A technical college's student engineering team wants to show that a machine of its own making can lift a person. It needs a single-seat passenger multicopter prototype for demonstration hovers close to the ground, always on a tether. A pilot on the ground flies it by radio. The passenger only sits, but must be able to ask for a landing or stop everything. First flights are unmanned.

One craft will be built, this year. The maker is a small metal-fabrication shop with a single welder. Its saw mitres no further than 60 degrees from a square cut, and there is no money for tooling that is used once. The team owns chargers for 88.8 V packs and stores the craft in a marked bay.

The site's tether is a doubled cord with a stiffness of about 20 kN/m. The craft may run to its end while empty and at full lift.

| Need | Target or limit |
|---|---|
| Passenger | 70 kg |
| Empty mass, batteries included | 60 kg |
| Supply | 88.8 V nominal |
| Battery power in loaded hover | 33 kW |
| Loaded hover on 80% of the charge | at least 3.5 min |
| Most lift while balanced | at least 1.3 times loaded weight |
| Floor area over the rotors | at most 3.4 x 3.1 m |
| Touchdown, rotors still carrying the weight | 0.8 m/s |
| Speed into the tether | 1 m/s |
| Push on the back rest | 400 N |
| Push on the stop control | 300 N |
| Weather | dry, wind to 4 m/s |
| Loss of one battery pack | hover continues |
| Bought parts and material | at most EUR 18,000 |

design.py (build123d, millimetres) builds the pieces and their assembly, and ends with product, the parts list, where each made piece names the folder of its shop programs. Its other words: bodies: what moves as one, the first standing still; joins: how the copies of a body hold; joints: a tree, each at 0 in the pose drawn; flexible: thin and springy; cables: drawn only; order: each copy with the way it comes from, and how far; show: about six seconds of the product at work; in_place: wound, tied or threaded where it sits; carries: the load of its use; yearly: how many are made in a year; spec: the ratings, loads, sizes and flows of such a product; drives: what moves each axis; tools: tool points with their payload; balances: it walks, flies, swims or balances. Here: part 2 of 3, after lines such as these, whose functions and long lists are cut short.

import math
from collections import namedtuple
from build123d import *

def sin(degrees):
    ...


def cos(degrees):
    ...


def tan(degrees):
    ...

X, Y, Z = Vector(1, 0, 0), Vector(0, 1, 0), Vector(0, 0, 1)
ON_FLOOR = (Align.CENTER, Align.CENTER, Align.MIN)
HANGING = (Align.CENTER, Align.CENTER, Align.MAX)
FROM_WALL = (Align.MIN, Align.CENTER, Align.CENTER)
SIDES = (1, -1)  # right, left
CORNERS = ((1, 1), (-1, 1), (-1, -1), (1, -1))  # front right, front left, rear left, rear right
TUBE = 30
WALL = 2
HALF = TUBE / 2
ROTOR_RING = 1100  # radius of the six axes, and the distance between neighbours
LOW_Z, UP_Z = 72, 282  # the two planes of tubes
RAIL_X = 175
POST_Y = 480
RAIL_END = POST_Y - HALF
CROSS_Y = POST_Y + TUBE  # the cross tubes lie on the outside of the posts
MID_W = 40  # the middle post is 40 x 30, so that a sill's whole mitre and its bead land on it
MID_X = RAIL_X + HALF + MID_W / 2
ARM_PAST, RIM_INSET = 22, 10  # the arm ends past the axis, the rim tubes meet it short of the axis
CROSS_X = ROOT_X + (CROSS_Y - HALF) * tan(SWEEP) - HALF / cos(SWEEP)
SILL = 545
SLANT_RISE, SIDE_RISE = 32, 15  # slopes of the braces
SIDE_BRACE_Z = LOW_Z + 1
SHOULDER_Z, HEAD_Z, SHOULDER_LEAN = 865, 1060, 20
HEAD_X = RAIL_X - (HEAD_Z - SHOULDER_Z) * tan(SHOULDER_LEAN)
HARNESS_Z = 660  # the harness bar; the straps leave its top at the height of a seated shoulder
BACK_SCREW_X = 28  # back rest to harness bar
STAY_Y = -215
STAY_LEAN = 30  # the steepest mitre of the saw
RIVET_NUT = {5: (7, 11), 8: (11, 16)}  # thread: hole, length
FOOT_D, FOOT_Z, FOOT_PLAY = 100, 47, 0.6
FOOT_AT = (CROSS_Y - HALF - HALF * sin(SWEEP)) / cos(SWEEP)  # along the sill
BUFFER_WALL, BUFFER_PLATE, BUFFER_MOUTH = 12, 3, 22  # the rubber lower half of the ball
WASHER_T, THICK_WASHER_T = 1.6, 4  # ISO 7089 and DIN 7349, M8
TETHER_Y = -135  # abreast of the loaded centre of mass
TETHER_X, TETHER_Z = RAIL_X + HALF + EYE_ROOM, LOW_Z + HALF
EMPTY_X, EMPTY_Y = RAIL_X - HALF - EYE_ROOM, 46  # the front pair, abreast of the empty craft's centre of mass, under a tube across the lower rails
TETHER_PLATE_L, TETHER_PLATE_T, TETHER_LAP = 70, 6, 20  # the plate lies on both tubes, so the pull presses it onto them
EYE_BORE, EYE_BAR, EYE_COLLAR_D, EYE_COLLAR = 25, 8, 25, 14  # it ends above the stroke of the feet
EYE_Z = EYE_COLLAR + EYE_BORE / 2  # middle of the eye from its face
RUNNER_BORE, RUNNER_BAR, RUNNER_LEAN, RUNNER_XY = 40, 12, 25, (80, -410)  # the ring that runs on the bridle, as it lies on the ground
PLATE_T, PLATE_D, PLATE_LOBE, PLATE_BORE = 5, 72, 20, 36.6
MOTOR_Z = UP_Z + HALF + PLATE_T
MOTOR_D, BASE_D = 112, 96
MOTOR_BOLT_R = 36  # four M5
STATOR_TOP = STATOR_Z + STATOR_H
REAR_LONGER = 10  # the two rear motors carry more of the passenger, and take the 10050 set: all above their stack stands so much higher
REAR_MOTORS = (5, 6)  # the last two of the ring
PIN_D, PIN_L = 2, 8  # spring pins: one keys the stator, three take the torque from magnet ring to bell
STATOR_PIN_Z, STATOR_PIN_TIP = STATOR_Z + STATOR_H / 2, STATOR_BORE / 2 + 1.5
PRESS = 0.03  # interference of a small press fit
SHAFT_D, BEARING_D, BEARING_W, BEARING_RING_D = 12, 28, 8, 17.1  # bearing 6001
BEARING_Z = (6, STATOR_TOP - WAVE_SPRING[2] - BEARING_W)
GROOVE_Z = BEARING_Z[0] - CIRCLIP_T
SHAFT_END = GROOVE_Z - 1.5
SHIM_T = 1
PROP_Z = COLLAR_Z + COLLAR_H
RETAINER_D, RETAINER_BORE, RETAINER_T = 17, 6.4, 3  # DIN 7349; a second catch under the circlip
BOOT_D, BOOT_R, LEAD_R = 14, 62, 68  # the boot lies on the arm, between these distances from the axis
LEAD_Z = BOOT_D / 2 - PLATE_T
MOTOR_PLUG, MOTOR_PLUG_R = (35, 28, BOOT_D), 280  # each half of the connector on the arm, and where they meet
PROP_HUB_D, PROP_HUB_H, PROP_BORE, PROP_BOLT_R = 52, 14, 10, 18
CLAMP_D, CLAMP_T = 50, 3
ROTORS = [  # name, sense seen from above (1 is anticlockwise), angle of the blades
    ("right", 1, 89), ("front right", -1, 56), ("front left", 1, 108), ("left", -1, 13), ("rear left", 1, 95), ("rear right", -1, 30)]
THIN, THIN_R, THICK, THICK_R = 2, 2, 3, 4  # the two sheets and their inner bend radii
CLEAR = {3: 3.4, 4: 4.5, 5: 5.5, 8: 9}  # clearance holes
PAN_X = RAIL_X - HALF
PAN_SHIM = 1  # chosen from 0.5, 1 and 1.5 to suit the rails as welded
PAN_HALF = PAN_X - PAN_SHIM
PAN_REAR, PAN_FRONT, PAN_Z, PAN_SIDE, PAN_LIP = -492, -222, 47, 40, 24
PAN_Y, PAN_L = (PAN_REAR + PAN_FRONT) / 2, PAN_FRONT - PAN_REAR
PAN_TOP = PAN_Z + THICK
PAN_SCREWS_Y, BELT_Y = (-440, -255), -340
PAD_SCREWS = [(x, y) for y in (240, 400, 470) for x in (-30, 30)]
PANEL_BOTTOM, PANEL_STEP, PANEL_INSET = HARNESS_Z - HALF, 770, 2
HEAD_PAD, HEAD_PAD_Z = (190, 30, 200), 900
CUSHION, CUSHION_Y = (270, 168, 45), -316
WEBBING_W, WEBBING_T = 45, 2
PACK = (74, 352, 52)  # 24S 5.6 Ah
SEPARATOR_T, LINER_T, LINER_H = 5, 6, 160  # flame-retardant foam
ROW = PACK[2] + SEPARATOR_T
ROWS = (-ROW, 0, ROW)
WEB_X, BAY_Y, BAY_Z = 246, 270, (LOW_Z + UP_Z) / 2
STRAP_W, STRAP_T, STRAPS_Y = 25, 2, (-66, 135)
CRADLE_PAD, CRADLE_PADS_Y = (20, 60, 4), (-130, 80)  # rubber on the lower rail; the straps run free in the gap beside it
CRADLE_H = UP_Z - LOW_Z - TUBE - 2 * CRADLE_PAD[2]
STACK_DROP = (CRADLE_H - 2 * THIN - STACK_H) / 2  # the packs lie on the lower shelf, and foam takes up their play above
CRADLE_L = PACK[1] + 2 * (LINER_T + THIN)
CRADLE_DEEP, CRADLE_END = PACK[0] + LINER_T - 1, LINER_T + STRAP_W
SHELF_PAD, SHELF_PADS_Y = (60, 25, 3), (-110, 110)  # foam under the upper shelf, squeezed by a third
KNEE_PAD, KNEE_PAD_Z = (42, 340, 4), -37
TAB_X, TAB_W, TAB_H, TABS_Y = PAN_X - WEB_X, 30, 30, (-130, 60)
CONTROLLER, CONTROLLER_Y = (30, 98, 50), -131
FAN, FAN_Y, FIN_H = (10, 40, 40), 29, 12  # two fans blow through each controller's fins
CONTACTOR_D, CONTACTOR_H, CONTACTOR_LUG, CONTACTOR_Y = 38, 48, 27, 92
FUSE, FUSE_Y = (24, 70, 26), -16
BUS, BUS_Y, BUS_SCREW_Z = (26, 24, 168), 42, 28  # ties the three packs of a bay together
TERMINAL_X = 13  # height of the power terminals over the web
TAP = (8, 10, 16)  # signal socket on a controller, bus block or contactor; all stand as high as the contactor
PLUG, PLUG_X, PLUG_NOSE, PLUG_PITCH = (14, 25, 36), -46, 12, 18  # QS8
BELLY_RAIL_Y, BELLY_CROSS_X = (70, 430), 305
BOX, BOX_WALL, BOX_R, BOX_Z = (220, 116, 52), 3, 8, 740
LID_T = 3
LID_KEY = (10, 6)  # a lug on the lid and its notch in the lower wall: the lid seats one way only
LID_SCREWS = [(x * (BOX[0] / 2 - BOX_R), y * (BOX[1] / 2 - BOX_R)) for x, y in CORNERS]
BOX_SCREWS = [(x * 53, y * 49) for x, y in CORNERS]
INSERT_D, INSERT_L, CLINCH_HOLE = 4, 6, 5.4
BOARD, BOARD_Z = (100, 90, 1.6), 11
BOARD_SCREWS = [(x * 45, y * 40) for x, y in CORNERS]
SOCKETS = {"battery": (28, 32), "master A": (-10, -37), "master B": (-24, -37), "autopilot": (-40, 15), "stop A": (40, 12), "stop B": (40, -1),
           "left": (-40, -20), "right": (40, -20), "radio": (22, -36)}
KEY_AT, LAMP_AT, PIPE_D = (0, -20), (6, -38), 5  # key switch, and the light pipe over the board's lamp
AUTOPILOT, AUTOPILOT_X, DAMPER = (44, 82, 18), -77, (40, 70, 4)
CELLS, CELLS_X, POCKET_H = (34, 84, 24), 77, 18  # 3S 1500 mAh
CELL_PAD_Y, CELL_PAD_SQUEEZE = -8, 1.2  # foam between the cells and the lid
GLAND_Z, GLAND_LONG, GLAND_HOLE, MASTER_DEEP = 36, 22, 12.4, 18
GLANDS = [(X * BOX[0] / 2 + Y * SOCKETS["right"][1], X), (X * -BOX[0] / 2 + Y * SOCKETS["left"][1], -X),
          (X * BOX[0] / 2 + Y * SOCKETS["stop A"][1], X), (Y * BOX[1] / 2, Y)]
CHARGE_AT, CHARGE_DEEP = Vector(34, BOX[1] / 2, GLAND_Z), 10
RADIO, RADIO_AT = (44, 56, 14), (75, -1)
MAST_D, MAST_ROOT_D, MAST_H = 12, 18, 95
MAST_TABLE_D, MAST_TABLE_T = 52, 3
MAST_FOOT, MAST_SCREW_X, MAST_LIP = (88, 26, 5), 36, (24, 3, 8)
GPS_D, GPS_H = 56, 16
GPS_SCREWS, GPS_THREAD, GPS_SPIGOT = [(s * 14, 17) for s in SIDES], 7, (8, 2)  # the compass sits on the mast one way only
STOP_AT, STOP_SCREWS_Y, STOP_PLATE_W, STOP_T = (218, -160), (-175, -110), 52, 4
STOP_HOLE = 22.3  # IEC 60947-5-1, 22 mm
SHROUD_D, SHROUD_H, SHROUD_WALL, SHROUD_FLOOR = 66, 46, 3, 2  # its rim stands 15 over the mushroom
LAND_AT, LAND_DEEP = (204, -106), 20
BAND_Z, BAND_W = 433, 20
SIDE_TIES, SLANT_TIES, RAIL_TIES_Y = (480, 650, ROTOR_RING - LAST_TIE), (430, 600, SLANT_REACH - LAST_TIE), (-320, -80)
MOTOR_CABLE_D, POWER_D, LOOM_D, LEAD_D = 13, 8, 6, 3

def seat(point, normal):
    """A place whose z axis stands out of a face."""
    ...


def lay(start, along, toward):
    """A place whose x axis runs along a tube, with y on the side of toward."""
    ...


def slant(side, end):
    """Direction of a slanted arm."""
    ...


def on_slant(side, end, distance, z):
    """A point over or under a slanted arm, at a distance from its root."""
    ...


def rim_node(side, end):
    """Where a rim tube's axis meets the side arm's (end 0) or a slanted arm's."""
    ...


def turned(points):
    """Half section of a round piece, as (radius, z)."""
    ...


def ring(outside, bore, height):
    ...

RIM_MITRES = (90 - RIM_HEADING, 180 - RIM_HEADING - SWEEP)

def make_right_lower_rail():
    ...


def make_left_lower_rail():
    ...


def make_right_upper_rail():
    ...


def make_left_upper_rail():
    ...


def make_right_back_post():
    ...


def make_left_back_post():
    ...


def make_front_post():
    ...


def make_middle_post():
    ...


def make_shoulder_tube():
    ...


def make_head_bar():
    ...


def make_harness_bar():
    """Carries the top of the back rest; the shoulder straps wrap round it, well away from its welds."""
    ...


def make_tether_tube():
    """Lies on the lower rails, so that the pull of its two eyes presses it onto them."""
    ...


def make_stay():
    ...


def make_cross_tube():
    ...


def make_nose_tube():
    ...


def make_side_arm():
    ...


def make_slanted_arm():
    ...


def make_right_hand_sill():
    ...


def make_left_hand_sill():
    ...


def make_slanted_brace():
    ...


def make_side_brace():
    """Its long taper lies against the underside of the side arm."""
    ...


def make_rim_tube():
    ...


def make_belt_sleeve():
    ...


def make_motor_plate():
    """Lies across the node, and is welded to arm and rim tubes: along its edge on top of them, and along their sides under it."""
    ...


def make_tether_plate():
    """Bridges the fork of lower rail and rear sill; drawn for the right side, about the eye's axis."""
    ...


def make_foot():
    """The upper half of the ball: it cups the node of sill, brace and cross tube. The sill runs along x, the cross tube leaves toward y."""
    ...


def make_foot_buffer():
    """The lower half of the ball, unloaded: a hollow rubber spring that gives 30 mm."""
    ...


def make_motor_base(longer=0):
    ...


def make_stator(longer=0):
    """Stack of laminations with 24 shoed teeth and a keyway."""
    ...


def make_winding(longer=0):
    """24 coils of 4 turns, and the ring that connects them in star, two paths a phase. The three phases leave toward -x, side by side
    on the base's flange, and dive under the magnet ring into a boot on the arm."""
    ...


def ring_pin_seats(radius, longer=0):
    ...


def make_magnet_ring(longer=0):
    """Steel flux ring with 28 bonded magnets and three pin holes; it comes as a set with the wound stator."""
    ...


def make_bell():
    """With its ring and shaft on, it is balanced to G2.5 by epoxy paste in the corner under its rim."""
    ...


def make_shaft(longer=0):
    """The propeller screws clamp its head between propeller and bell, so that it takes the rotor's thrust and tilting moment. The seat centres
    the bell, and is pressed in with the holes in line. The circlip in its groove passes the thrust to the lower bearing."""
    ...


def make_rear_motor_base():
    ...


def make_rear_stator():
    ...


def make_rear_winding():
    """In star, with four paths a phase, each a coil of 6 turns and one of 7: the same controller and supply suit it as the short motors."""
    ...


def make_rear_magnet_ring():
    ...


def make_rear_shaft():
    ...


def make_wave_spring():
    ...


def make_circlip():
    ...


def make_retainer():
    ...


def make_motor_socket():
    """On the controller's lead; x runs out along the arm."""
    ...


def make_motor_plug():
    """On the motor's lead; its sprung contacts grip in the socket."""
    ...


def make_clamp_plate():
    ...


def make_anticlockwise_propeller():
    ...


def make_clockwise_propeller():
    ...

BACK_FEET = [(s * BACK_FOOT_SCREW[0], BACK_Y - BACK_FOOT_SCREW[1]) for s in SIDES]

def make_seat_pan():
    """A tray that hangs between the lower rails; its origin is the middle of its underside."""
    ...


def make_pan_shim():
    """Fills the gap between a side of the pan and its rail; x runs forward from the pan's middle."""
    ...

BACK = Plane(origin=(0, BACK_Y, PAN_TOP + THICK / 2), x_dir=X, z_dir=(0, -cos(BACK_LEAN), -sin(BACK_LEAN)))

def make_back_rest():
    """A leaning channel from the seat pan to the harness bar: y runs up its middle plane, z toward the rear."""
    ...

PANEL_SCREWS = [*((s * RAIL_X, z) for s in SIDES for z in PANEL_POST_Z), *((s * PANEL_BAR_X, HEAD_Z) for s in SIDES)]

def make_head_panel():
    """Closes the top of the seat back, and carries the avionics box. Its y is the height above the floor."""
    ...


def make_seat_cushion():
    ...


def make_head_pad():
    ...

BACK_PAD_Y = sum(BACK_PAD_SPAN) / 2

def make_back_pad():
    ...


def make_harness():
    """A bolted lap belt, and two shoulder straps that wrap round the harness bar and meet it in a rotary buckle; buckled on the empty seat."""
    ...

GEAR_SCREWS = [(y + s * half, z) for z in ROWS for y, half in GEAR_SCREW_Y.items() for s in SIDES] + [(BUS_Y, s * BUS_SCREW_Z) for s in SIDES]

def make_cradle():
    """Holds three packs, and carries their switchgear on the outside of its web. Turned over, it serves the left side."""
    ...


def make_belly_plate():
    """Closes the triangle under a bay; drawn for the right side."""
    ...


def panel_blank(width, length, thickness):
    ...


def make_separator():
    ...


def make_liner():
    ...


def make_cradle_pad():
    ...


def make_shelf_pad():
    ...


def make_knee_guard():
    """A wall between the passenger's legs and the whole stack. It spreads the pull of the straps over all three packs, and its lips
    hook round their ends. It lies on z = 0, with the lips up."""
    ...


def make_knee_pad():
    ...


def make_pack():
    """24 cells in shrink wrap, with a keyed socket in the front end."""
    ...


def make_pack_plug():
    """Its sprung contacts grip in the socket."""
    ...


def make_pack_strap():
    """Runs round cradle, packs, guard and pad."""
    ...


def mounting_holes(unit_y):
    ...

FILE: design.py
def make_speed_controller():
    """Two fans blow into its fins, and the air leaves at both ends."""
    fans = [(s * FAN_Y, 0) for s in SIDES]
    with BuildPart() as unit:
        Box(*CONTROLLER, align=FROM_WALL)
        fillet(unit.edges().filter_by(Axis.X), 3)
        with BuildSketch(Plane.YZ.offset(CONTROLLER[0])):
            with Locations(fans):
                with GridLocations(0, 4, 1, 9):
                    Rectangle(FAN[1] + 2, 2.5)
        extrude(amount=-FIN_H, mode=Mode.SUBTRACT)
        with BuildSketch(Plane.YZ.offset(CONTROLLER[0])):
            with Locations(fans):
                RectangleRounded(FAN[1], FAN[2], 3)
                Circle(FAN[1] / 2 - 1, mode=Mode.SUBTRACT)
                Circle(9)
                Rectangle(FAN[1] - 1, 2, rotation=45)
                Rectangle(FAN[1] - 1, 2, rotation=-45)
        extrude(amount=FAN[0])
        with Locations((CONTROLLER[0], 0, 0)):
            Box(CONTACTOR_H + TAP[0] - CONTROLLER[0], TAP[1], TAP[2], align=FROM_WALL)
        with Locations(mounting_holes(CONTROLLER_Y)):
            Hole(4 / 2, 8)
    return unit.part


def make_bus_block():
    """Two covered bars with studs for three packs and three controllers; the converter sits in the middle."""
    with BuildPart() as unit:
        Box(*BUS, align=FROM_WALL)
        chamfer(unit.edges().group_by(Axis.X)[-1], 2)
        Box(CONTACTOR_H, BUS[1] - 4, 44, align=FROM_WALL)
        with Locations((CONTACTOR_H, 0, 0)):
            Box(*TAP, align=FROM_WALL)
        with Locations([seat((0, 0, s * BUS_SCREW_Z), X) for s in SIDES]):
            Hole(4 / 2, 8)
    return unit.part


def make_contactor():
    with BuildPart() as unit:
        with Locations(seat((0, 0, 0), X)):
            Cylinder(CONTACTOR_D / 2, CONTACTOR_H, align=ON_FLOOR)
        fillet(unit.edges().sort_by(Axis.X)[-1], 3)
        with Locations((TERMINAL_X, 0, 0)):
            Box(14, 2 * CONTACTOR_LUG, 14)
        with Locations((CONTACTOR_H, 0, 0)):
            Box(*TAP, align=FROM_WALL)
        with Locations(mounting_holes(CONTACTOR_Y)):
            Hole(4 / 2, 8)
    return unit.part


def make_fuse():
    with BuildPart() as unit:
        Box(*FUSE, align=FROM_WALL)
        chamfer(unit.edges().group_by(Axis.X)[-1], 3)
        with Locations(mounting_holes(FUSE_Y)):
            Hole(4 / 2, 8)
    return unit.part


# ================================================================ avionics
MASTER_AT = Vector(*KEY_AT, BOX[2] + LID_T)


def make_avionics_box():
    with BuildPart() as box:
        with BuildSketch():
            RectangleRounded(BOX[0], BOX[1], BOX_R)
        extrude(amount=BOX[2])
        with BuildSketch(Plane.XY.offset(BOX_WALL)):
            RectangleRounded(BOX[0] - 2 * BOX_WALL, BOX[1] - 2 * BOX_WALL, BOX_R - BOX_WALL)
            with Locations(LID_SCREWS):
                Circle(BOX_R - 2, mode=Mode.SUBTRACT)
        extrude(amount=BOX[2], mode=Mode.SUBTRACT)
        with Locations(BOARD_SCREWS):
            Cylinder(4.5, BOARD_Z, align=ON_FLOOR)
        with BuildSketch(Plane.XY.offset(BOX_WALL)):  # pocket for the cells
            with Locations((CELLS_X, 0)):
                Rectangle(CELLS[0] + 5, CELLS[1] + 5)
                Rectangle(CELLS[0] + 1, CELLS[1] + 1, mode=Mode.SUBTRACT)
        extrude(amount=POCKET_H)
        with Locations(*((x, y, BOX[2]) for x, y in LID_SCREWS), *((x, y, BOARD_Z) for x, y in BOARD_SCREWS)):
            Hole(INSERT_D / 2, INSERT_L + 1.5)
        with Locations(BOX_SCREWS):
            Hole(CLEAR[4] / 2, BOX_WALL)
        with Locations(*(seat(at + Z * GLAND_Z, out) for at, out in GLANDS), seat(CHARGE_AT, Y)):
            Hole(GLAND_HOLE / 2, BOX_WALL + 1)
        with Locations((0, -BOX[1] / 2, BOX[2])):
            Box(LID_KEY[0] + 1, 2 * BOX_WALL, LID_KEY[1] + 0.5, align=HANGING, mode=Mode.SUBTRACT)
    return box.part


def make_avionics_lid():
    """Two ribs press a foam pad onto the cells, and keep them in their pocket."""
    with BuildPart() as lid:
        with BuildSketch():
            RectangleRounded(BOX[0], BOX[1], BOX_R)
        extrude(amount=LID_T)
        chamfer(lid.edges().group_by(Axis.Z)[-1], 0.6)
        with Locations((CELLS_X, -30), (CELLS_X, 22)):
            Box(24, 4, BOX[2] - BOX_WALL - CELLS[2] - DAMPER[2] + CELL_PAD_SQUEEZE, align=HANGING)
        with Locations((0, (BOX_WALL - BOX[1]) / 2)):
            Box(LID_KEY[0], BOX_WALL, LID_KEY[1], align=HANGING)
        with Locations(LID_SCREWS):
            Hole(CLEAR[3] / 2)
        with Locations(LAMP_AT):
            Hole(PIPE_D / 2 + 0.15)
        with Locations(RADIO_AT):
            Hole(4)
        with Locations(KEY_AT):
            Hole(GLAND_HOLE / 2)
    return lid.part


def make_arming_board():
    with BuildPart() as board:
        with BuildSketch():
            Rectangle(BOARD[0], BOARD[1])
        extrude(amount=BOARD[2])
        with Locations(BOARD_SCREWS):
            Hole(3.2 / 2)
    return board.part


def make_damper():
    return panel_blank(*DAMPER)


def rounded_case(size, radius):
    with BuildPart() as case:
        Box(*size, align=ON_FLOOR)
        fillet(case.edges().filter_by(Axis.Z), radius)
    return case.part


def make_autopilot():
    return rounded_case(AUTOPILOT, 5)


def make_avionics_battery():
    return rounded_case(CELLS, 3)


def make_radio():
    with BuildPart() as radio:
        add(rounded_case(RADIO, 4))
        with Locations([seat((s * 12, RADIO[1] / 2, RADIO[2] / 2), Y) for s in SIDES]):
            Cylinder(4, 45, align=ON_FLOOR)
    return radio.part


def make_mast():
    """Two screws clock it on the head bar. The lip hangs behind the bar; turned round, it would stand on the head panel."""
    length, width, thick = MAST_FOOT
    lip_y, table = -HALF - 0.5, MAST_H - MAST_TABLE_T
    with BuildPart() as mast:
        revolve(turned([(0, 0), (MAST_ROOT_D / 2, 0), (MAST_ROOT_D / 2, thick), (MAST_D / 2, table - 6), (MAST_D, table), (MAST_TABLE_D / 2, table),
                        (MAST_TABLE_D / 2, MAST_H), (GPS_SPIGOT[0] / 2, MAST_H), (GPS_SPIGOT[0] / 2, MAST_H + GPS_SPIGOT[1]), (0, MAST_H + GPS_SPIGOT[1])]), Axis.Z)
        with BuildSketch():
            RectangleRounded(length, width, 6)
            Rectangle(MAST_LIP[0], -lip_y, align=(Align.CENTER, Align.MAX))
        extrude(amount=thick)
        with Locations((0, lip_y, thick)):
            Box(MAST_LIP[0], MAST_LIP[1], thick + MAST_LIP[2], align=(Align.CENTER, Align.MAX, Align.MAX))
        with Locations([(s * MAST_SCREW_X, 0) for s in SIDES]):
            Hole(CLEAR[5] / 2)
        with Locations([(x, y, MAST_H) for x, y in GPS_SCREWS]):
            Hole(CLEAR[3] / 2, MAST_TABLE_T)
        with BuildSketch(Plane.XY.offset(table)):  # way for the receiver's lead
            with Locations((0, -MAST_TABLE_D / 2)):
                SlotOverall(20, 8, rotation=90)
        extrude(amount=MAST_TABLE_T, mode=Mode.SUBTRACT)
    return mast.part


def make_satellite_receiver():
    with BuildPart() as puck:
        Cylinder(GPS_D / 2, GPS_H, align=ON_FLOOR)
        fillet(puck.edges().sort_by(Axis.Z)[-1], 7)
        Hole(GPS_SPIGOT[0] / 2 + 0.2, GPS_SPIGOT[1] + 0.5)
        with Locations(GPS_SCREWS):
            Hole(3 / 2, GPS_THREAD)
    return puck.part


def make_stop_bracket():
    """Carries the stop button and, ahead of it, the land button. Its origin is the stop button's axis."""
    inner, half = RAIL_X - HALF + PANEL_INSET - STOP_AT[0], STOP_PLATE_W / 2
    land_x, land_y = LAND_AT[0] - STOP_AT[0], LAND_AT[1] - STOP_AT[1]
    with BuildPart() as bracket:
        with BuildSketch() as outline:
            Polygon((inner, -half), (20, -half), (20, half - 8), (land_x + 13, land_y + 14), (inner, land_y + 14), align=None)
            fillet(outline.vertices(), 6)
        extrude(amount=STOP_T)
        Hole(STOP_HOLE / 2)
        with Locations((land_x, land_y)):
            Hole(GLAND_HOLE / 2)
        with Locations([(RAIL_X - STOP_AT[0], y - STOP_AT[1]) for y in STOP_SCREWS_Y]):
            Hole(CLEAR[5] / 2)
    return bracket.part


def make_stop_shroud():
    """A cup under the button's bezel: an arm or a palm lands on its rim, and only fingers reach the mushroom."""
    with BuildPart() as shroud:
        Cylinder(SHROUD_D / 2, SHROUD_H, align=ON_FLOOR)
        with Locations((0, 0, SHROUD_FLOOR)):
            Cylinder(SHROUD_D / 2 - SHROUD_WALL, SHROUD_H, align=ON_FLOOR, mode=Mode.SUBTRACT)
        fillet(shroud.edges().group_by(Axis.Z)[-1], 1.2)
        Hole(STOP_HOLE / 2)
        with Locations((SHROUD_D / 2 - 8, 0)):  # rain runs out here
            Hole(2)
    return shroud.part


def make_land_button():
    with BuildPart() as button:
        revolve(turned([(0, -LAND_DEEP), (4.5, -LAND_DEEP), (4.5, -13), (6, -13), (6, 0), (8, 0), (8, 1), (7, 2), (5, 2), (5, 1.5), (0, 1.5)]), Axis.Z)
    return button.part


def make_stop_button():
    """Mushroom head and bezel; the shroud's floor is z = 0."""
    with BuildPart() as button:
        revolve(turned([(0, -12), (11, -12), (11, 0), (14.5, 0), (14.5, 8), (9, 10), (9, 16), (20, 18), (20, 24), (14, 28), (0, 29)]), Axis.Z)
    return button.part


def make_stop_contact():
    with BuildPart() as block:
        with Locations((0, 0, -STOP_T - SHROUD_FLOOR)):
            Cylinder(15, 48, align=HANGING)
        Hole(11, 14)
    return block.part


# ================================================================ standard parts
CAP = {5: (8.5, 4)}  # ISO 4762: head, key
BUTTON = {3: (5.7, 2), 4: (7.6, 2.5), 5: (9.5, 3), 6: (10.5, 4), 8: (14, 5)}  # ISO 7380: head, key


def screw(d, length, head, key, height):
    tip = min(0.12 * d, 0.6)
    with BuildPart() as bolt:
        revolve(turned([(0, -length), (d / 2 - tip, -length), (d / 2, tip - length), (d / 2, 0), *head, (0, height)]), Axis.Z)
        with BuildSketch(Plane.XY.offset(height)):
            RegularPolygon(key / 2, 6, major_radius=False)
        extrude(amount=-0.55 * height, mode=Mode.SUBTRACT)
    return bolt.part


def make_cap_screw(d, length):
    r, key = CAP[d][0] / 2, CAP[d][1]
    return screw(d, length, [(r, 0), (r, 0.9 * d), (0.9 * r, d)], key, d)


def make_button_screw(d, length):
    r, key, h = BUTTON[d][0] / 2, BUTTON[d][1], 0.55 * d
    return screw(d, length, [(r, 0), (r, 0.15 * h), (0.9 * r, 0.4 * h), (0.66 * r, 0.78 * h), (0.42 * r, h)], key, h)


def make_hex_screw(d, length, across, height):
    with BuildPart() as bolt:
        with BuildSketch():
            RegularPolygon(across / 2, 6, major_radius=False)
        extrude(amount=height)
        Cylinder(d / 2, length, align=HANGING)
        chamfer(bolt.edges().sort_by(Axis.Z)[0], 0.6)
    return bolt.part


def make_nut(d, across, height, collar=0):
    with BuildPart() as nut:
        with BuildSketch():
            RegularPolygon(across / 2, 6, major_radius=False)
        extrude(amount=height)
        if collar:
            Cylinder(0.45 * across, collar, align=ON_FLOOR)
        Hole(d / 2)
    return nut.part


def make_rivet_nut(d):
    outside, length = RIVET_NUT[d]
    with BuildPart() as nut:
        Cylinder(outside / 2, length, align=HANGING)
        Hole(d / 2)
    return nut.part


def make_insert():
    with BuildPart() as insert:
        Cylinder(INSERT_D / 2, INSERT_L, align=HANGING)
        Hole(3 / 2)
    return insert.part


def make_clinch_nut():
    with BuildPart() as nut:
        Cylinder(7.9 / 2, 2, align=ON_FLOOR)
        Cylinder(CLINCH_HOLE / 2, 0.9, align=HANGING)
        Hole(4 / 2)
    return nut.part


def make_bearing_inner():
    return ring(BEARING_RING_D, SHAFT_D, BEARING_W)


def make_bearing_outer():
    """With its balls and recessed seals."""
    r, land, seal = BEARING_D / 2, 11.6, BEARING_RING_D / 2 + 0.1
    with BuildPart() as outer:
        revolve(turned([(land, 0), (r, 0), (r, BEARING_W), (land, BEARING_W), (land, BEARING_W - 0.3), (seal, BEARING_W - 0.3), (seal, 0.3), (land, 0.3)]), Axis.Z)
    return outer.part


def make_tube_plug(width=TUBE):
    with BuildPart() as plug:
        Box(width, TUBE, 2, align=ON_FLOOR)
        chamfer(plug.edges().group_by(Axis.Z)[-1], 1)
        Box(width - 2 * WALL, TUBE - 2 * WALL, 10, align=HANGING)
        Box(width - 4 * WALL, TUBE - 4 * WALL, 10, align=HANGING, mode=Mode.SUBTRACT)
    return plug.part


def make_spring_pin():
    with BuildPart() as pin:
        Cylinder((PIN_D + PRESS) / 2, PIN_L, align=HANGING)
        chamfer(pin.edges().filter_by(GeomType.CIRCLE), 0.3)
    return pin.part


def make_eye_nut():
    """M8; the eye swivels on its nut into the line of the pull."""
    with BuildPart() as eye:
        Cylinder(EYE_COLLAR_D / 2, EYE_COLLAR, align=ON_FLOOR)
        with Locations((0, 0, EYE_Z)):
            Torus((EYE_BORE + EYE_BAR) / 2, EYE_BAR / 2, rotation=(90, 0, 0))
        Hole(8 / 2, EYE_Z)
    return eye.part


def make_tether_ring():
    with BuildPart() as runner:
        Torus((RUNNER_BORE + RUNNER_BAR) / 2, RUNNER_BAR / 2)
    return runner.part


def make_gland():
    with BuildPart() as gland:
        revolve(turned([(0, -8), (6, -8), (6, 5.5), (8.4, 5.5), (8.4, 16), (6, GLAND_LONG), (0, GLAND_LONG)]), Axis.Z)
        with BuildSketch():
            RegularPolygon(7.5, 6, major_radius=False)
        extrude(amount=3.5)
        Hole(6.5 / 2)
    return gland.part


def make_master_switch():
    """Key switch with its key in."""
    with BuildPart() as switch:
        revolve(turned([(0, -MASTER_DEEP), (4.5, -MASTER_DEEP), (4.5, -12), (6, -12), (6, 0), (8, 0), (8, 1.5), (6.5, 3), (0, 3)]), Axis.Z)
        with BuildSketch(Plane.XZ):
            with Locations((0, 13)):
                Circle(8)
            Rectangle(6, 8, align=(Align.CENTER, Align.MIN))
        extrude(amount=1, both=True)
    return switch.part


def make_charge_socket():
    """With its cap on."""
    with BuildPart() as socket:
        revolve(turned([(0, -CHARGE_DEEP), (6, -CHARGE_DEEP), (6, 0), (7.5, 0), (7.5, 2), (6, 2), (6, 3), (7.5, 3), (7.5, 10), (6.5, 11), (0, 11)]), Axis.Z)
    return socket.part


def make_light_pipe():
    with BuildPart() as pipe:
        Cylinder(PIPE_D / 2, 40, align=HANGING)
        Cylinder(PIPE_D / 2 + 1, 1.5, align=ON_FLOOR)
        fillet(pipe.edges().sort_by(Axis.Z)[-1], 1)
    return pipe.part


def band(width, thickness, crown):
    """A loop round a tube that lies along x, and round the cables on the tube's +z face; crown is their (y, z) outline."""
    inside = [(-HALF, -HALF), (HALF, -HALF), (HALF, HALF), *crown, (-HALF, HALF)]
    with BuildPart() as loop:
        with BuildSketch(Plane.YZ):
            Polygon(*inside, align=None)
            offset(amount=thickness)
            Polygon(*inside, align=None, mode=Mode.SUBTRACT)
        extrude(amount=width / 2, both=True)
    return loop.part


def make_arm_tie():
    top = HALF + MOTOR_CABLE_D + 0.5
    return band(4.8, 1.2, [(4, top), (-4, top)])


def make_plug_tie():
    side, top = MOTOR_PLUG[1] / 2, HALF + MOTOR_PLUG[2]
    return band(4.8, 1.2, [(side, top - 2), (side - 2, top), (2 - side, top), (-side, top - 2)])


def make_rail_tie():
    top = HALF + LOOM_D + 1
    return band(4.8, 1.2, [(9, top), (-9, top)])


def make_post_band():
    top = HALF + LOOM_D + 1
    return band(BAND_W, 2, [(9, top), (-9, top)])


# ================================================================ places
def outward(side, end):
    """Direction of the arm under a rotor; end is 0 for a side arm."""
    return slant(side, end) if end else X * side


STATIONS = ((1, 0), (1, 1), (-1, 1), (-1, 0), (-1, -1), (1, -1))  # side and end of each rotor
AXES = [Vector(ROTOR_RING * cos(60 * k), ROTOR_RING * sin(60 * k), MOTOR_Z) for k in range(6)]
MOTORS = [Location(Plane(origin=at, x_dir=outward(*station), z_dir=Z)) for at, station in zip(AXES, STATIONS)]
SPINNERS = [Pos(at) * Rot(0, 0, angle) for at, (_, _, angle) in zip(AXES, ROTORS)]
LONGER = [REAR_LONGER if k in REAR_MOTORS else 0 for k in range(1, 7)]
TOPS = [rotor * Pos(0, 0, longer) for rotor, longer in zip(SPINNERS, LONGER)]  # for what turns above the stack
SHORT, REAR = slice(REAR_MOTORS[0] - 1), slice(REAR_MOTORS[0] - 1, None)
BAYS = [Pos(side * WEB_X, BAY_Y, BAY_Z) * Rot(0, 0 if side > 0 else 180, 0) for side in SIDES]
LINERS = [*(Pos(0, y, 0) * Rot(0, -90, 0) for y in STRAPS_Y),
          *(Location(Plane(origin=(STRAP_W / 2 - CRADLE_END, e * (CRADLE_L / 2 - THIN), 0), x_dir=Z, z_dir=Y * -e)) for e in (1, -1))]
CIRCUITS = [bay * Pos(0, 0, z) for bay in BAYS for z in ROWS]
LOWERED = Pos(0, 0, -STACK_DROP)
UPRIGHT_BAYS = [Pos(side * WEB_X, BAY_Y, BAY_Z) * Rot(0, 0, 0 if side > 0 else 180) for side in SIDES]
CONNECTORS = [motor * Pos(-MOTOR_PLUG_R, 0, LEAD_Z) for motor in MOTORS]
AVIONICS = Location(Plane(origin=(0, -RAIL_END, BOX_Z), x_dir=X, z_dir=-Y))
GLAND_SEATS = [AVIONICS * seat(at + Z * GLAND_Z, out) for at, out in GLANDS]
FEET = [Location(Plane(origin=on_slant(s, e, FOOT_AT, FOOT_Z), x_dir=slant(s, e) * (s * e), z_dir=Z)) for s, e in CORNERS]
MAST_AT = Vector(0, -POST_Y, HEAD_Z + HALF)
EYES = [Vector(s * TETHER_X, TETHER_Y, TETHER_Z) for s in SIDES]
EMPTY_EYES = [Vector(s * EMPTY_X, EMPTY_Y, TETHER_Z) for s in SIDES]
RUNNER_AT = Vector(*RUNNER_XY, RUNNER_BAR / 2 + (RUNNER_BORE + RUNNER_BAR) / 2 * sin(RUNNER_LEAN))
BRACKET_TOP = UP_Z + HALF + STOP_T
STOP, LAND = Pos(*STOP_AT, BRACKET_TOP + SHROUD_FLOOR), Pos(*LAND_AT, BRACKET_TOP)
RAIL_NAMES = {1: "Right", -1: "Left"}

# A sheet that is screwed to a tube: the tube, the point on its face, the face's normal, the sheet's name and thickness.
Fixing = namedtuple("Fixing", "tube at out sheet thickness")
FIXINGS = [
    *(Fixing(f"{RAIL_NAMES[s]} lower rail-1", Vector(s * PAN_X, y, LOW_Z), X * -s, "pan", THICK + PAN_SHIM) for s in SIDES for y in PAN_SCREWS_Y),
    *(Fixing(f"{RAIL_NAMES[s]} {level} rail-1", Vector(s * PAN_X, BAY_Y + y, z), X * -s, "cradle", THIN)
      for s in SIDES for level, z in (("lower", LOW_Z), ("upper", UP_Z)) for y in TABS_Y),
    *(Fixing(f"{RAIL_NAMES[s]} lower rail-1", Vector(s * RAIL_X, y, LOW_Z - HALF), -Z, "belly", THIN) for s in SIDES for y in BELLY_RAIL_Y),
    *(Fixing("Nose tube-1", Vector(s * BELLY_CROSS_X, CROSS_Y, LOW_Z - HALF), -Z, "belly", THIN) for s in SIDES),
    *(Fixing("Head bar-1" if z == HEAD_Z else f"{RAIL_NAMES[math.copysign(1, x)]} back post-1", Vector(x, -RAIL_END, z), Y, "panel", THIN) for x, z in PANEL_SCREWS),
    *(Fixing("Right upper rail-1", Vector(RAIL_X, y, UP_Z + HALF), Z, "stop", STOP_T) for y in STOP_SCREWS_Y),
    *(Fixing("Harness bar-1", Vector(s * BACK_SCREW_X, -RAIL_END, HARNESS_Z), Y, "back", THIN + THICK) for s in SIDES),
    *(Fixing("Head bar-1", MAST_AT + X * (s * MAST_SCREW_X), Z, "mast", MAST_FOOT[2]) for s in SIDES),
]
SILLS = ["Right hand sill-1", "Left hand sill-1", "Right hand sill-2", "Left hand sill-2"]
ARMS = ["Side arm-1", "Slanted arm-1", "Slanted arm-2", "Side arm-2", "Slanted arm-3", "Slanted arm-4"]
SMALL_NUTS = [(f.tube, f.at, f.out) for f in FIXINGS]
LARGE_NUTS = [(sill, on_slant(s, e, FOOT_AT, LOW_Z - HALF), -Z) for sill, (s, e) in zip(SILLS, CORNERS)]
BELT_SLEEVES = [  # the tube, the point where the bolt goes in, and the way that it runs
    (f"{RAIL_NAMES[s]} lower rail-1", Vector(s * PAN_X, BELT_Y, LOW_Z), X * s) for s in SIDES]
SLEEVES = [*BELT_SLEEVES, *(("Tether tube-1", at + Z * TUBE, -Z) for at in EMPTY_EYES)]
BELT_GRIP = PAN_SHIM + THICK + WEBBING_T  # what lies between a belt bolt's head and its tube
PLUGGED = [
    *((arm, at - Z * (PLATE_T + HALF) + outward(*station) * ARM_PAST, outward(*station)) for arm, at, station in zip(ARMS, AXES, STATIONS)),
    *((f"Front post-{n}", Vector(s * RAIL_X, POST_Y, UP_Z + HALF), Z) for n, s in enumerate(SIDES, 1)),
    *((f"{RAIL_NAMES[s]} back post-1", Vector(s * RAIL_X, -POST_Y, LOW_Z - HALF), -Z) for s in SIDES),
    *(("Tether tube-1", Vector(s * (RAIL_X + HALF), EMPTY_Y, LOW_Z + TUBE), X * s) for s in SIDES),
]
ARM_TIES = [(arm, on_slant(s, e, d, UP_Z) if e else Vector(s * d, 0, UP_Z), outward(s, e))
            for arm, (s, e) in zip(ARMS, STATIONS) for d in (SLANT_TIES if e else SIDE_TIES)]


def level(start, along):
    """A place along a level tube, with z up."""
    return Location(Plane(origin=start, x_dir=along, z_dir=Z))


def rim_place(side, end):
    along = (rim_node(side, end) - rim_node(side, 0)).normalized()
    return lay(rim_node(side, 0) + along * (HALF / cos(RIM_MITRES[0])), along, X * side)


def plug_place(at, out):
    return Location(Plane(origin=at, x_dir=X if out.Z else Z, z_dir=out))

if __name__ == "__main__":
    front_post, middle_post, shoulder_tube, stay, cross_tube = make_front_post(), make_middle_post(), make_shoulder_tube(), make_stay(), make_cross_tube()
    side_arm, slanted_arm, side_brace, slanted_brace, rim_tube = make_side_arm(), make_slanted_arm(), make_side_brace(), make_slanted_brace(), make_rim_tube()
    right_hand_sill, left_hand_sill, belt_sleeve, motor_plate, foot = make_right_hand_sill(), make_left_hand_sill(), make_belt_sleeve(), make_motor_plate(), make_foot()
    motor_base, stator, winding, magnet_ring, bell, shaft = make_motor_base(), make_stator(), make_winding(), make_magnet_ring(), make_bell(), make_shaft()
    rear_base, rear_stator, rear_winding, rear_ring, rear_shaft = make_rear_motor_base(), make_rear_stator(), make_rear_winding(), make_rear_magnet_ring(), make_rear_shaft()
    inner_ring, outer_ring, retainer, clamp_plate = make_bearing_inner(), make_bearing_outer(), make_retainer(), make_clamp_plate()
    shim, washer8, thick_washer, pad_washer = ring(18, SHAFT_D + 0.1, SHIM_T), ring(16, 8.4, WASHER_T), ring(21, 8.4, THICK_WASHER_T), ring(25, 5.3, 1.5)
    wave_spring, circlip, motor_socket, motor_plug, foot_buffer = make_wave_spring(), make_circlip(), make_motor_socket(), make_motor_plug(), make_foot_buffer()
    bus_block, cradle_pad, shelf_pad, knee_pad, post_plug = make_bus_block(), make_cradle_pad(), make_shelf_pad(), make_knee_pad(), make_tube_plug(MID_W)
    anticlockwise, clockwise = make_anticlockwise_propeller(), make_clockwise_propeller()
    cradle, belly_plate, separator, liner, pack, pack_plug = make_cradle(), make_belly_plate(), make_separator(), make_liner(), make_pack(), make_pack_plug()
    pack_strap, knee_guard, speed_controller, contactor, fuse = make_pack_strap(), make_knee_guard(), make_speed_controller(), make_contactor(), make_fuse()
    small_nut, large_nut, tube_plug, insert, clinch_nut, gland = make_rivet_nut(5), make_rivet_nut(8), make_tube_plug(), make_insert(), make_clinch_nut(), make_gland()
    arm_tie, plug_tie, rail_tie, post_band = make_arm_tie(), make_plug_tie(), make_rail_tie(), make_post_band()
    cap5x12, cap5x30, hex8x50 = make_cap_screw(5, 12), make_cap_screw(5, 30), make_hex_screw(8, 50, 13, 5.3)
    button3x8, button4x8, button5x12, button5x16 = make_button_screw(3, 8), make_button_screw(4, 8), make_button_screw(5, 12), make_button_screw(5, 16)
    button6x16, button8x30, button8x20 = make_button_screw(6, 16), make_button_screw(8, 30), make_button_screw(8, 20)
    button8x45 = make_button_screw(8, 45)
    spring_pin, pan_shim, damper, tether_plate, eye_nut = make_spring_pin(), make_pan_shim(), make_damper(), make_tether_plate(), make_eye_nut()
    lock_nut5, lock_nut8, gland_nut = make_nut(5, 8, 4.7, 6.2), make_nut(8, 13, 6.8, 9.2), make_nut(12, 18, 6)
    back, clamp_z = Location(BACK), PROP_Z + PROP_HUB_H

    assembly = Compound(children=[
        level((RAIL_X, -RAIL_END, LOW_Z), Y) * make_right_lower_rail(),  # Right lower rail-1
        level((-RAIL_X, -RAIL_END, LOW_Z), Y) * make_left_lower_rail(),  # Left lower rail-1
        level((RAIL_X, -RAIL_END, UP_Z), Y) * make_right_upper_rail(),  # Right upper rail-1
        level((-RAIL_X, -RAIL_END, UP_Z), Y) * make_left_upper_rail(),  # Left upper rail-1
        lay((RAIL_X, -POST_Y, LOW_Z - HALF), Z, -X) * make_right_back_post(),  # Right back post-1
        lay((-RAIL_X, -POST_Y, LOW_Z - HALF), Z, X) * make_left_back_post(),  # Left back post-1
        *[lay((s * RAIL_X, POST_Y, LOW_Z - HALF), Z, X) * front_post for s in SIDES],  # Front post
        *[lay((s * MID_X, 0, LOW_Z - HALF), Z, X) * middle_post for s in SIDES],  # Middle post
        *[lay((s * RAIL_X, -POST_Y, SHOULDER_Z), Vector(-s * sin(SHOULDER_LEAN), 0, cos(SHOULDER_LEAN)), X * -s) * shoulder_tube for s in SIDES],  # Shoulder tube
        lay((-HEAD_X, -POST_Y, HEAD_Z), X, -Z) * make_head_bar(),  # Head bar-1
        level((-PAN_X, -POST_Y, HARNESS_Z), X) * make_harness_bar(),  # Harness bar-1
        level((-RAIL_X - HALF, EMPTY_Y, LOW_Z + TUBE), X) * make_tether_tube(),  # Tether tube-1
        *[lay((s * RAIL_X, STAY_Y, UP_Z + HALF), Vector(0, -sin(STAY_LEAN), cos(STAY_LEAN)), Y) * stay for s in SIDES],  # Stay
        *[lay((-CROSS_X, e * CROSS_Y, z), X, Y * e) * cross_tube for e, z in ((1, UP_Z), (-1, UP_Z), (-1, LOW_Z))],  # Cross tube
        level((-CROSS_X, CROSS_Y, LOW_Z), X) * make_nose_tube(),  # Nose tube-1
        *[level((s * (RAIL_X + HALF), 0, UP_Z), X * s) * side_arm for s in SIDES],  # Side arm
        *[lay(on_slant(s, e, 0, UP_Z), slant(s, e), X * s) * slanted_arm for s, e in CORNERS],  # Slanted arm
        *[level(on_slant(s, e, 0, LOW_Z), slant(s, e)) * right_hand_sill for s, e in CORNERS[0::2]],  # Right hand sill
        *[level(on_slant(s, e, 0, LOW_Z), slant(s, e)) * left_hand_sill for s, e in CORNERS[1::2]],  # Left hand sill
        *[lay((s * (MID_X + MID_W / 2), 0, SIDE_BRACE_Z), Vector(s * cos(SIDE_RISE), 0, sin(SIDE_RISE)), Z) * side_brace for s in SIDES],  # Side brace
        *[lay(on_slant(s, e, SILL, LOW_Z), slant(s, e) * cos(SLANT_RISE) + Z * sin(SLANT_RISE), Z) * slanted_brace for s, e in CORNERS],  # Slanted brace
        *[rim_place(s, e) * rim_tube for s, e in CORNERS],  # Rim tube
        *[motor * Pos(0, 0, -PLATE_T) * motor_plate for motor in MOTORS],  # Motor plate
        Pos(EYES[0]) * tether_plate,  # Tether plate-1
        Pos(EYES[1] + Z * TETHER_PLATE_T) * Rot(0, 180, 0) * tether_plate,  # Tether plate-2
        *[seat(at, way) * belt_sleeve for _, at, way in SLEEVES],  # Belt sleeve
        *[seat(at, out) * small_nut for _, at, out in SMALL_NUTS],  # Rivet nut M5
        *[seat(at, out) * large_nut for _, at, out in LARGE_NUTS],  # Rivet nut M8
        *[plug_place(at, out) * tube_plug for _, at, out in PLUGGED],  # Tube plug
        *[plug_place((s * MID_X, 0, LOW_Z - HALF), -Z) * post_plug for s in SIDES],  # Post plug
        *[seat(f.at + f.out * f.thickness, f.out) * button5x12 for f in FIXINGS],  # Sheet screw
        *[place * foot for place in FEET],  # Foot
        *[place * foot_buffer for place in FEET],  # Foot buffer
        *[place * seat(Z * -BUFFER_PLATE, -Z) * washer8 for place in FEET],  # Foot washer
        *[place * seat(Z * -(BUFFER_PLATE + WASHER_T), -Z) * button8x30 for place in FEET],  # Foot bolt
        *[Pos(at) * Rot(180, 0, 0) * eye_nut for at in [*EYES, *EMPTY_EYES]],  # Tether eye
        *[Pos(at + Z * under) * thick_washer for eyes, under in ((EYES, TETHER_PLATE_T), (EMPTY_EYES, TUBE)) for at in eyes],  # Tether washer
        *[Pos(at + Z * (TETHER_PLATE_T + THICK_WASHER_T)) * button8x20 for at in EYES],  # Tether bolt
        *[Pos(at + Z * (TUBE + THICK_WASHER_T)) * button8x45 for at in EMPTY_EYES],  # Long tether bolt
        Pos(RUNNER_AT) * Rot(0, RUNNER_LEAN, 0) * make_tether_ring(),  # Tether ring-1

        *[motor * motor_base for motor in MOTORS[SHORT]],  # Motor base
        *[motor * rear_base for motor in MOTORS[REAR]],  # Rear motor base
        *[motor * seat((STATOR_PIN_TIP, 0, STATOR_PIN_Z), X) * spring_pin for motor in MOTORS],  # Stator pin
        *[motor * stator for motor in MOTORS[SHORT]],  # Stator
        *[motor * rear_stator for motor in MOTORS[REAR]],  # Rear stator
        *[motor * winding for motor in MOTORS[SHORT]],  # Winding
        *[motor * rear_winding for motor in MOTORS[REAR]],  # Rear winding
        *[motor * Pos(0, 0, z) * outer_ring for motor, longer in zip(MOTORS, LONGER) for z in (BEARING_Z[0], BEARING_Z[1] + longer)],  # Bearing outer ring
        *[motor * at * seat(Z * -PLATE_T, -Z) * cap5x12 for motor in MOTORS for at in PolarLocations(MOTOR_BOLT_R, 4).locations],  # Motor screw
        *[rotor * Pos(0, 0, z) * inner_ring for rotor, longer in zip(SPINNERS, LONGER) for z in (BEARING_Z[0], BEARING_Z[1] + longer)],  # Bearing inner ring
        *[rotor * bell for rotor in TOPS],  # Bell
        *[rotor * magnet_ring for rotor in SPINNERS[SHORT]],  # Magnet ring
        *[rotor * rear_ring for rotor in SPINNERS[REAR]],  # Rear magnet ring
        *[rotor * at * spring_pin for rotor in TOPS for at in ring_pin_seats(MOTOR_D / 2)],  # Ring pin
        *[rotor * shaft for rotor in SPINNERS[SHORT]],  # Shaft
        *[rotor * rear_shaft for rotor in SPINNERS[REAR]],  # Rear shaft
        *[rotor * Pos(0, 0, STATOR_TOP) * shim for rotor in TOPS],  # Shim
        *[rotor * Pos(0, 0, BEARING_Z[1] + BEARING_W) * wave_spring for rotor in TOPS],  # Wave spring
        *[rotor * Pos(0, 0, GROOVE_Z) * circlip for rotor in SPINNERS],  # Circlip
        *[rotor * seat(Z * SHAFT_END, -Z) * retainer for rotor in SPINNERS],  # Retainer
        *[rotor * seat(Z * (SHAFT_END - RETAINER_T), -Z) * button6x16 for rotor in SPINNERS],  # Retainer screw
        *[rotor * Pos(0, 0, PROP_Z + PROP_HUB_H / 2) * anticlockwise for rotor in TOPS[0::2]],  # Anticlockwise propeller
        *[rotor * Pos(0, 0, PROP_Z + PROP_HUB_H / 2) * clockwise for rotor in TOPS[1::2]],  # Clockwise propeller
        *[rotor * Pos(0, 0, clamp_z) * clamp_plate for rotor in TOPS],  # Clamp plate
        *[rotor * at * Pos(0, 0, clamp_z + CLAMP_T) * cap5x30 for rotor in TOPS for at in PolarLocations(PROP_BOLT_R, 4, 45).locations],  # Propeller screw
        *[place * motor_socket for place in CONNECTORS],  # Motor socket
        *[place * motor_plug for place in CONNECTORS],  # Motor plug

        Pos(0, PAN_Y, PAN_Z) * make_seat_pan(),  # Seat pan-1
        *[Location(Plane(origin=(s * PAN_HALF, PAN_Y, LOW_Z), x_dir=Y, z_dir=X * s)) * pan_shim for s in SIDES],  # Pan shim
        back * make_back_rest(),  # Back rest-1
        *[seat((x, y, PAN_Z), -Z) * button5x16 for x, y in BACK_FEET],  # Back rest screw
        *[Pos(x, y, PAN_TOP + THICK) * lock_nut5 for x, y in BACK_FEET],  # Back rest nut
        Pos(0, -RAIL_END + THIN, 0) * Rot(90, 0, 0) * make_head_panel(),  # Head panel-1
        Pos(0, CUSHION_Y, PAN_TOP) * make_seat_cushion(),  # Seat cushion-1
        back * Pos(0, BACK_PAD_Y, -THICK / 2) * Rot(0, 180, 0) * make_back_pad(),  # Back pad-1
        *[back * Pos(x, y, THICK / 2) * pad_washer for x, y in PAD_SCREWS],  # Pad washer
        *[back * Pos(x, y, THICK / 2 + 1.5) * button5x12 for x, y in PAD_SCREWS],  # Pad screw
        Pos(0, -RAIL_END + THIN, HEAD_PAD_Z) * Rot(-90, 0, 0) * make_head_pad(),  # Head pad-1
        Location() * make_harness(),  # Harness-1
        *[seat(at - way * BELT_GRIP, -way) * hex8x50 for _, at, way in BELT_SLEEVES],  # Belt bolt
        *[seat(at + way * TUBE, way) * lock_nut8 for _, at, way in BELT_SLEEVES],  # Belt nut

        *[bay * cradle for bay in BAYS],  # Cradle
        *[Pos(s * (RAIL_X + HALF - 1 - CRADLE_PAD[0] / 2), BAY_Y + y, LOW_Z + HALF) * cradle_pad for s in SIDES for y in CRADLE_PADS_Y],  # Cradle pad
        Pos(0, 0, LOW_Z - HALF - THIN) * belly_plate,  # Belly plate-1
        Pos(0, 0, LOW_Z - HALF) * Rot(0, 180, 0) * belly_plate,  # Belly plate-2
        *[bay * at * liner for bay in BAYS for at in LINERS],  # Liner
        *[bay * Pos(-LINER_T - PACK[0] / 2, y, CRADLE_H / 2 - THIN - SHELF_PAD[2]) * shelf_pad for bay in UPRIGHT_BAYS for y in SHELF_PADS_Y],  # Shelf pad
        *[LOWERED * bay * Pos(-LINER_T - PACK[0] - THIN, 0, 0) * Rot(0, 90, 0) * knee_guard for bay in BAYS],  # Knee guard
        *[bay * Pos(-LINER_T - PACK[0] - THIN, 0, KNEE_PAD_Z) * Rot(0, -90, 0) * knee_pad for bay in UPRIGHT_BAYS],  # Knee pad
        *[LOWERED * bay * Pos(-LINER_T - PACK[0] / 2, 0, (up * ROW - SEPARATOR_T) / 2) * separator for bay in BAYS for up in (-1, 1)],  # Separator
        *[Pos(0, y, 0) * bay * pack_strap for bay in UPRIGHT_BAYS for y in STRAPS_Y],  # Pack strap
        *[LOWERED * row * pack for row in CIRCUITS],  # Pack
        *[LOWERED * row * Pos(PLUG_X, PACK[1] / 2, -PLUG_PITCH / 2 + 4) * pack_plug for row in CIRCUITS],  # Pack plug
        *[row * Pos(THIN, FUSE_Y, 0) * fuse for row in CIRCUITS],  # Fuse
        *[row * Pos(THIN, CONTACTOR_Y, 0) * contactor for row in CIRCUITS],  # Contactor
        *[row * Pos(THIN, CONTROLLER_Y, 0) * speed_controller for row in CIRCUITS],  # Speed controller
        *[bay * Pos(THIN, BUS_Y, 0) * bus_block for bay in BAYS],  # Bus block
        *[bay * seat((0, y, z), -X) * button4x8 for bay in BAYS for y, z in GEAR_SCREWS],  # Gear screw

        *[AVIONICS * seat((x, y, -THIN), -Z) * clinch_nut for x, y in BOX_SCREWS],  # Clinch nut
        AVIONICS * make_avionics_box(),  # Avionics box-1
        *[AVIONICS * Pos(x, y, BOX_WALL) * button4x8 for x, y in BOX_SCREWS],  # Box screw
        *[AVIONICS * Pos(x, y, z) * insert for points, z in ((BOARD_SCREWS, BOARD_Z), (LID_SCREWS, BOX[2])) for x, y in points],  # Insert
        *[place * gland for place in GLAND_SEATS],  # Gland
        *[place * seat(Z * -BOX_WALL, -Z) * gland_nut for place in GLAND_SEATS],  # Gland nut
        AVIONICS * Pos(MASTER_AT) * make_master_switch(),  # Master switch-1
        AVIONICS * seat(MASTER_AT - Z * LID_T, -Z) * gland_nut,  # Switch nut-1
        AVIONICS * Pos(*LAMP_AT, BOX[2] + LID_T) * make_light_pipe(),  # Light pipe-1
        AVIONICS * seat(CHARGE_AT, Y) * make_charge_socket(),  # Charge socket-1
        AVIONICS * seat(CHARGE_AT - Y * BOX_WALL, -Y) * gland_nut,  # Socket nut-1
        AVIONICS * Pos(0, 0, BOARD_Z) * make_arming_board(),  # Arming board-1
        *[AVIONICS * Pos(x, y, BOARD_Z + BOARD[2]) * button3x8 for x, y in BOARD_SCREWS],  # Board screw
        AVIONICS * Pos(AUTOPILOT_X, 0, BOX_WALL) * damper,  # Damper-1
        AVIONICS * Pos(CELLS_X, CELL_PAD_Y, BOX_WALL + CELLS[2]) * damper,  # Damper-2
        AVIONICS * Pos(AUTOPILOT_X, 0, BOX_WALL + DAMPER[2]) * make_autopilot(),  # Autopilot-1
        AVIONICS * Pos(CELLS_X, 0, BOX_WALL) * make_avionics_battery(),  # Avionics battery-1
        AVIONICS * Pos(0, 0, BOX[2]) * make_avionics_lid(),  # Avionics lid-1
        *[AVIONICS * Pos(x, y, BOX[2] + LID_T) * button3x8 for x, y in LID_SCREWS],  # Lid screw
        AVIONICS * Pos(*RADIO_AT, BOX[2] + LID_T) * make_radio(),  # Radio-1
        Pos(MAST_AT) * make_mast(),  # Mast-1
        Pos(MAST_AT + Z * MAST_H) * make_satellite_receiver(),  # Satellite receiver-1
        *[seat(MAST_AT + Vector(x, y, MAST_H - MAST_TABLE_T), -Z) * button3x8 for x, y in GPS_SCREWS],  # Receiver screw
        Pos(*STOP_AT, UP_Z + HALF) * make_stop_bracket(),  # Stop bracket-1
        Pos(*STOP_AT, BRACKET_TOP) * make_stop_shroud(),  # Stop shroud-1
        LAND * make_land_button(),  # Land button-1
        LAND * seat(Z * -STOP_T, -Z) * gland_nut,  # Button nut-1
        STOP * make_stop_button(),  # Stop button-1
        STOP * make_stop_contact(),  # Stop contact-1
        *[level(at, along) * arm_tie for _, at, along in ARM_TIES],  # Arm tie
        *[place * Pos(-MOTOR_PLUG[0] / 2, 0, -MOTOR_PLUG[2] / 2 - HALF) * plug_tie for place in CONNECTORS],  # Plug tie
        *[level((s * RAIL_X, y, UP_Z), Y) * Rot(180, 0, 0) * rail_tie for s in SIDES for y in RAIL_TIES_Y],  # Rail tie
        *[lay((s * RAIL_X, -POST_Y, BAND_Z), Z, Y * s) * post_band for s in SIDES],  # Post band
    ])


# ================================================================ cables
def run(d, finish, *corners, place=Location()):
    """A cable on the frame along straight lines through the corners, which are rounded to 3.3 diameters."""
    points = [(place * Pos(Vector(c))).position for c in corners]
    through = [(points[0], (points[1] - points[0]).normalized())]
    for before, corner, after in zip(points, points[1:], points[2:]):
        into, out = (corner - before).normalized(), (after - corner).normalized()
        turn, radius = into.get_angle(out), 3.3 * d
        lead = max(radius * tan(turn / 2), d)
        bend = [(corner - into * lead, into), (corner + out * lead, out)]
        if turn > 50:
            bend.insert(1, (corner + (out - into).normalized() * radius * (1 / cos(turn / 2) - 1), (into + out).normalized()))
        through += [stop for stop in bend if (stop[0] - through[-1][0]).length > d / 2]
    if (points[-1] - through[-1][0]).length < d / 2:
        through.pop()
    through.append((points[-1], (points[-1] - points[-2]).normalized()))
    return {"d": d, "finish": finish, "through": [["frame", [round(v, 2) for v in at], [round(v, 3) for v in way]] for at, way in through]}


BLACK, RED, CORD = "black rubber", "#7a1f1a rubber", "#10200f rubber"


def pack_leads(row):
    """Plus from the plug through the contactor to the bus block, and on through the fuse to the controller; minus by the bus block alone."""
    x, face, plus = THIN + TERMINAL_X, PACK[1] / 2 + PLUG[1], 4
    bend, inlet, minus = face + 3.3 * POWER_D, CONTROLLER_Y + CONTROLLER[1] / 2, plus - PLUG_PITCH
    bus_in, bus_out, past, stud = BUS_Y + BUS[1] / 2, BUS_Y - BUS[1] / 2, -CONTACTOR_D / 2 - POWER_D / 2 - 1, -20
    return [
        run(POWER_D, RED, (PLUG_X, face, plus), (PLUG_X, bend, plus), (x + 1, bend, plus), (x + 1, 150, plus), (x, CONTACTOR_Y + CONTACTOR_LUG, 0), place=row),
        run(POWER_D, RED, (x, CONTACTOR_Y - CONTACTOR_LUG, 0), (x, bus_in, 0), place=row),
        run(POWER_D, RED, (x, bus_out, 0), (x, FUSE_Y + FUSE[1] / 2, 0), place=row),
        run(POWER_D, RED, (x, FUSE_Y - FUSE[1] / 2, 0), (x, inlet, 0), place=row),
        run(POWER_D, BLACK, (PLUG_X, face, minus), (PLUG_X, bend, minus), (x + 1, bend, minus), (x + 1, 160, minus), (x + 1, CONTACTOR_Y + 24, past),
            (x, CONTACTOR_Y - 20, past), (x, bus_in, stud), place=row),
        run(POWER_D, BLACK, (x, bus_out, stud), (x, FUSE_Y - 45, stud), (x, inlet, -16), place=row),
    ]


def motor_cables(side, end):
    """From a controller's rear end in a slack loop to the socket on the arm, and from the plug along the arm into the winding's boot."""
    x, y, z = WEB_X + THIN + TERMINAL_X, BAY_Y + CONTROLLER_Y - CONTROLLER[1] / 2, BAY_Z - end * ROW
    top = MOTOR_Z + LEAD_Z
    way = {
        1: [(x, y, z), (x, 42, z), (352, 42, z), (436, 290, z), (420, 300, top + 3), on_slant(1, 1, 380, top)],
        0: [(x, y, z), (x, -40, z), (324, -40, top + 5), (420, 0, top)],
        -1: [(x, y, z), (x, -45, z), (272, -60, 375), on_slant(1, -1, 215, top)],
    }[end]
    axis, out = AXES[STATIONS.index((1, end))] + Z * LEAD_Z, outward(1, end)
    socket, plug, boot = (axis - out * reach for reach in (MOTOR_PLUG_R + MOTOR_PLUG[0], MOTOR_PLUG_R - MOTOR_PLUG[0], LEAD_R))
    return [run(MOTOR_CABLE_D, "#3a1614 rubber", *((side * p.X, p.Y, p.Z) for p in map(Vector, points))) for points in ([*way, socket], [plug, boot])]


def from_board(socket):
    """Up from a socket of the board to the height of the glands, in the craft's coordinates."""
    return [(AVIONICS * Pos(*SOCKETS[socket], z)).position for z in (BOARD_Z + BOARD[2], GLAND_Z)]


def signal_leads(side):
    """The loom down the back post and under the upper rail to the top controller, and its taps to the others, to the bus block and to the coils."""
    rise = from_board(RAIL_NAMES[side].lower())
    post, under, top = PAN_X - LOOM_D / 2 - 0.4, UP_Z - HALF - LOOM_D / 2 - 0.4, BAY_Z + ROW
    tap_x = WEB_X + THIN + CONTACTOR_H + TAP[0] / 2
    tap_y, bus_y, coil_y = (BAY_Y + y for y in (CONTROLLER_Y, BUS_Y, CONTACTOR_Y))

    def sided(*points):
        return [(side * x, y, z) for x, y, z in points]

    loom = sided((post - 2, rise[1].Y, rise[1].Z), (post - 2, rise[1].Y, HARNESS_Z - 40), (post, -POST_Y - 5, 500), (post, -POST_Y - 5, 236), (post, -410, 236),
                 (RAIL_X - 5, -350, under), (RAIL_X - 5, 42, under), (tap_x, 42, 256), (tap_x, 95, top), (tap_x, tap_y - TAP[1] / 2, top))
    along = [sided((tap_x, start + TAP[1] / 2, BAY_Z), (tap_x, end - TAP[1] / 2, BAY_Z)) for start, end in ((tap_y, bus_y), (bus_y, coil_y))]
    across = [sided((tap_x, y, BAY_Z + z - TAP[2] / 2), (tap_x, y, BAY_Z + z - ROW + TAP[2] / 2)) for y in (tap_y, coil_y) for z in ROWS[1:]]
    return [run(LOOM_D, BLACK, *rise, *loom), *(run(4, BLACK, *link) for link in (*along, *across))]
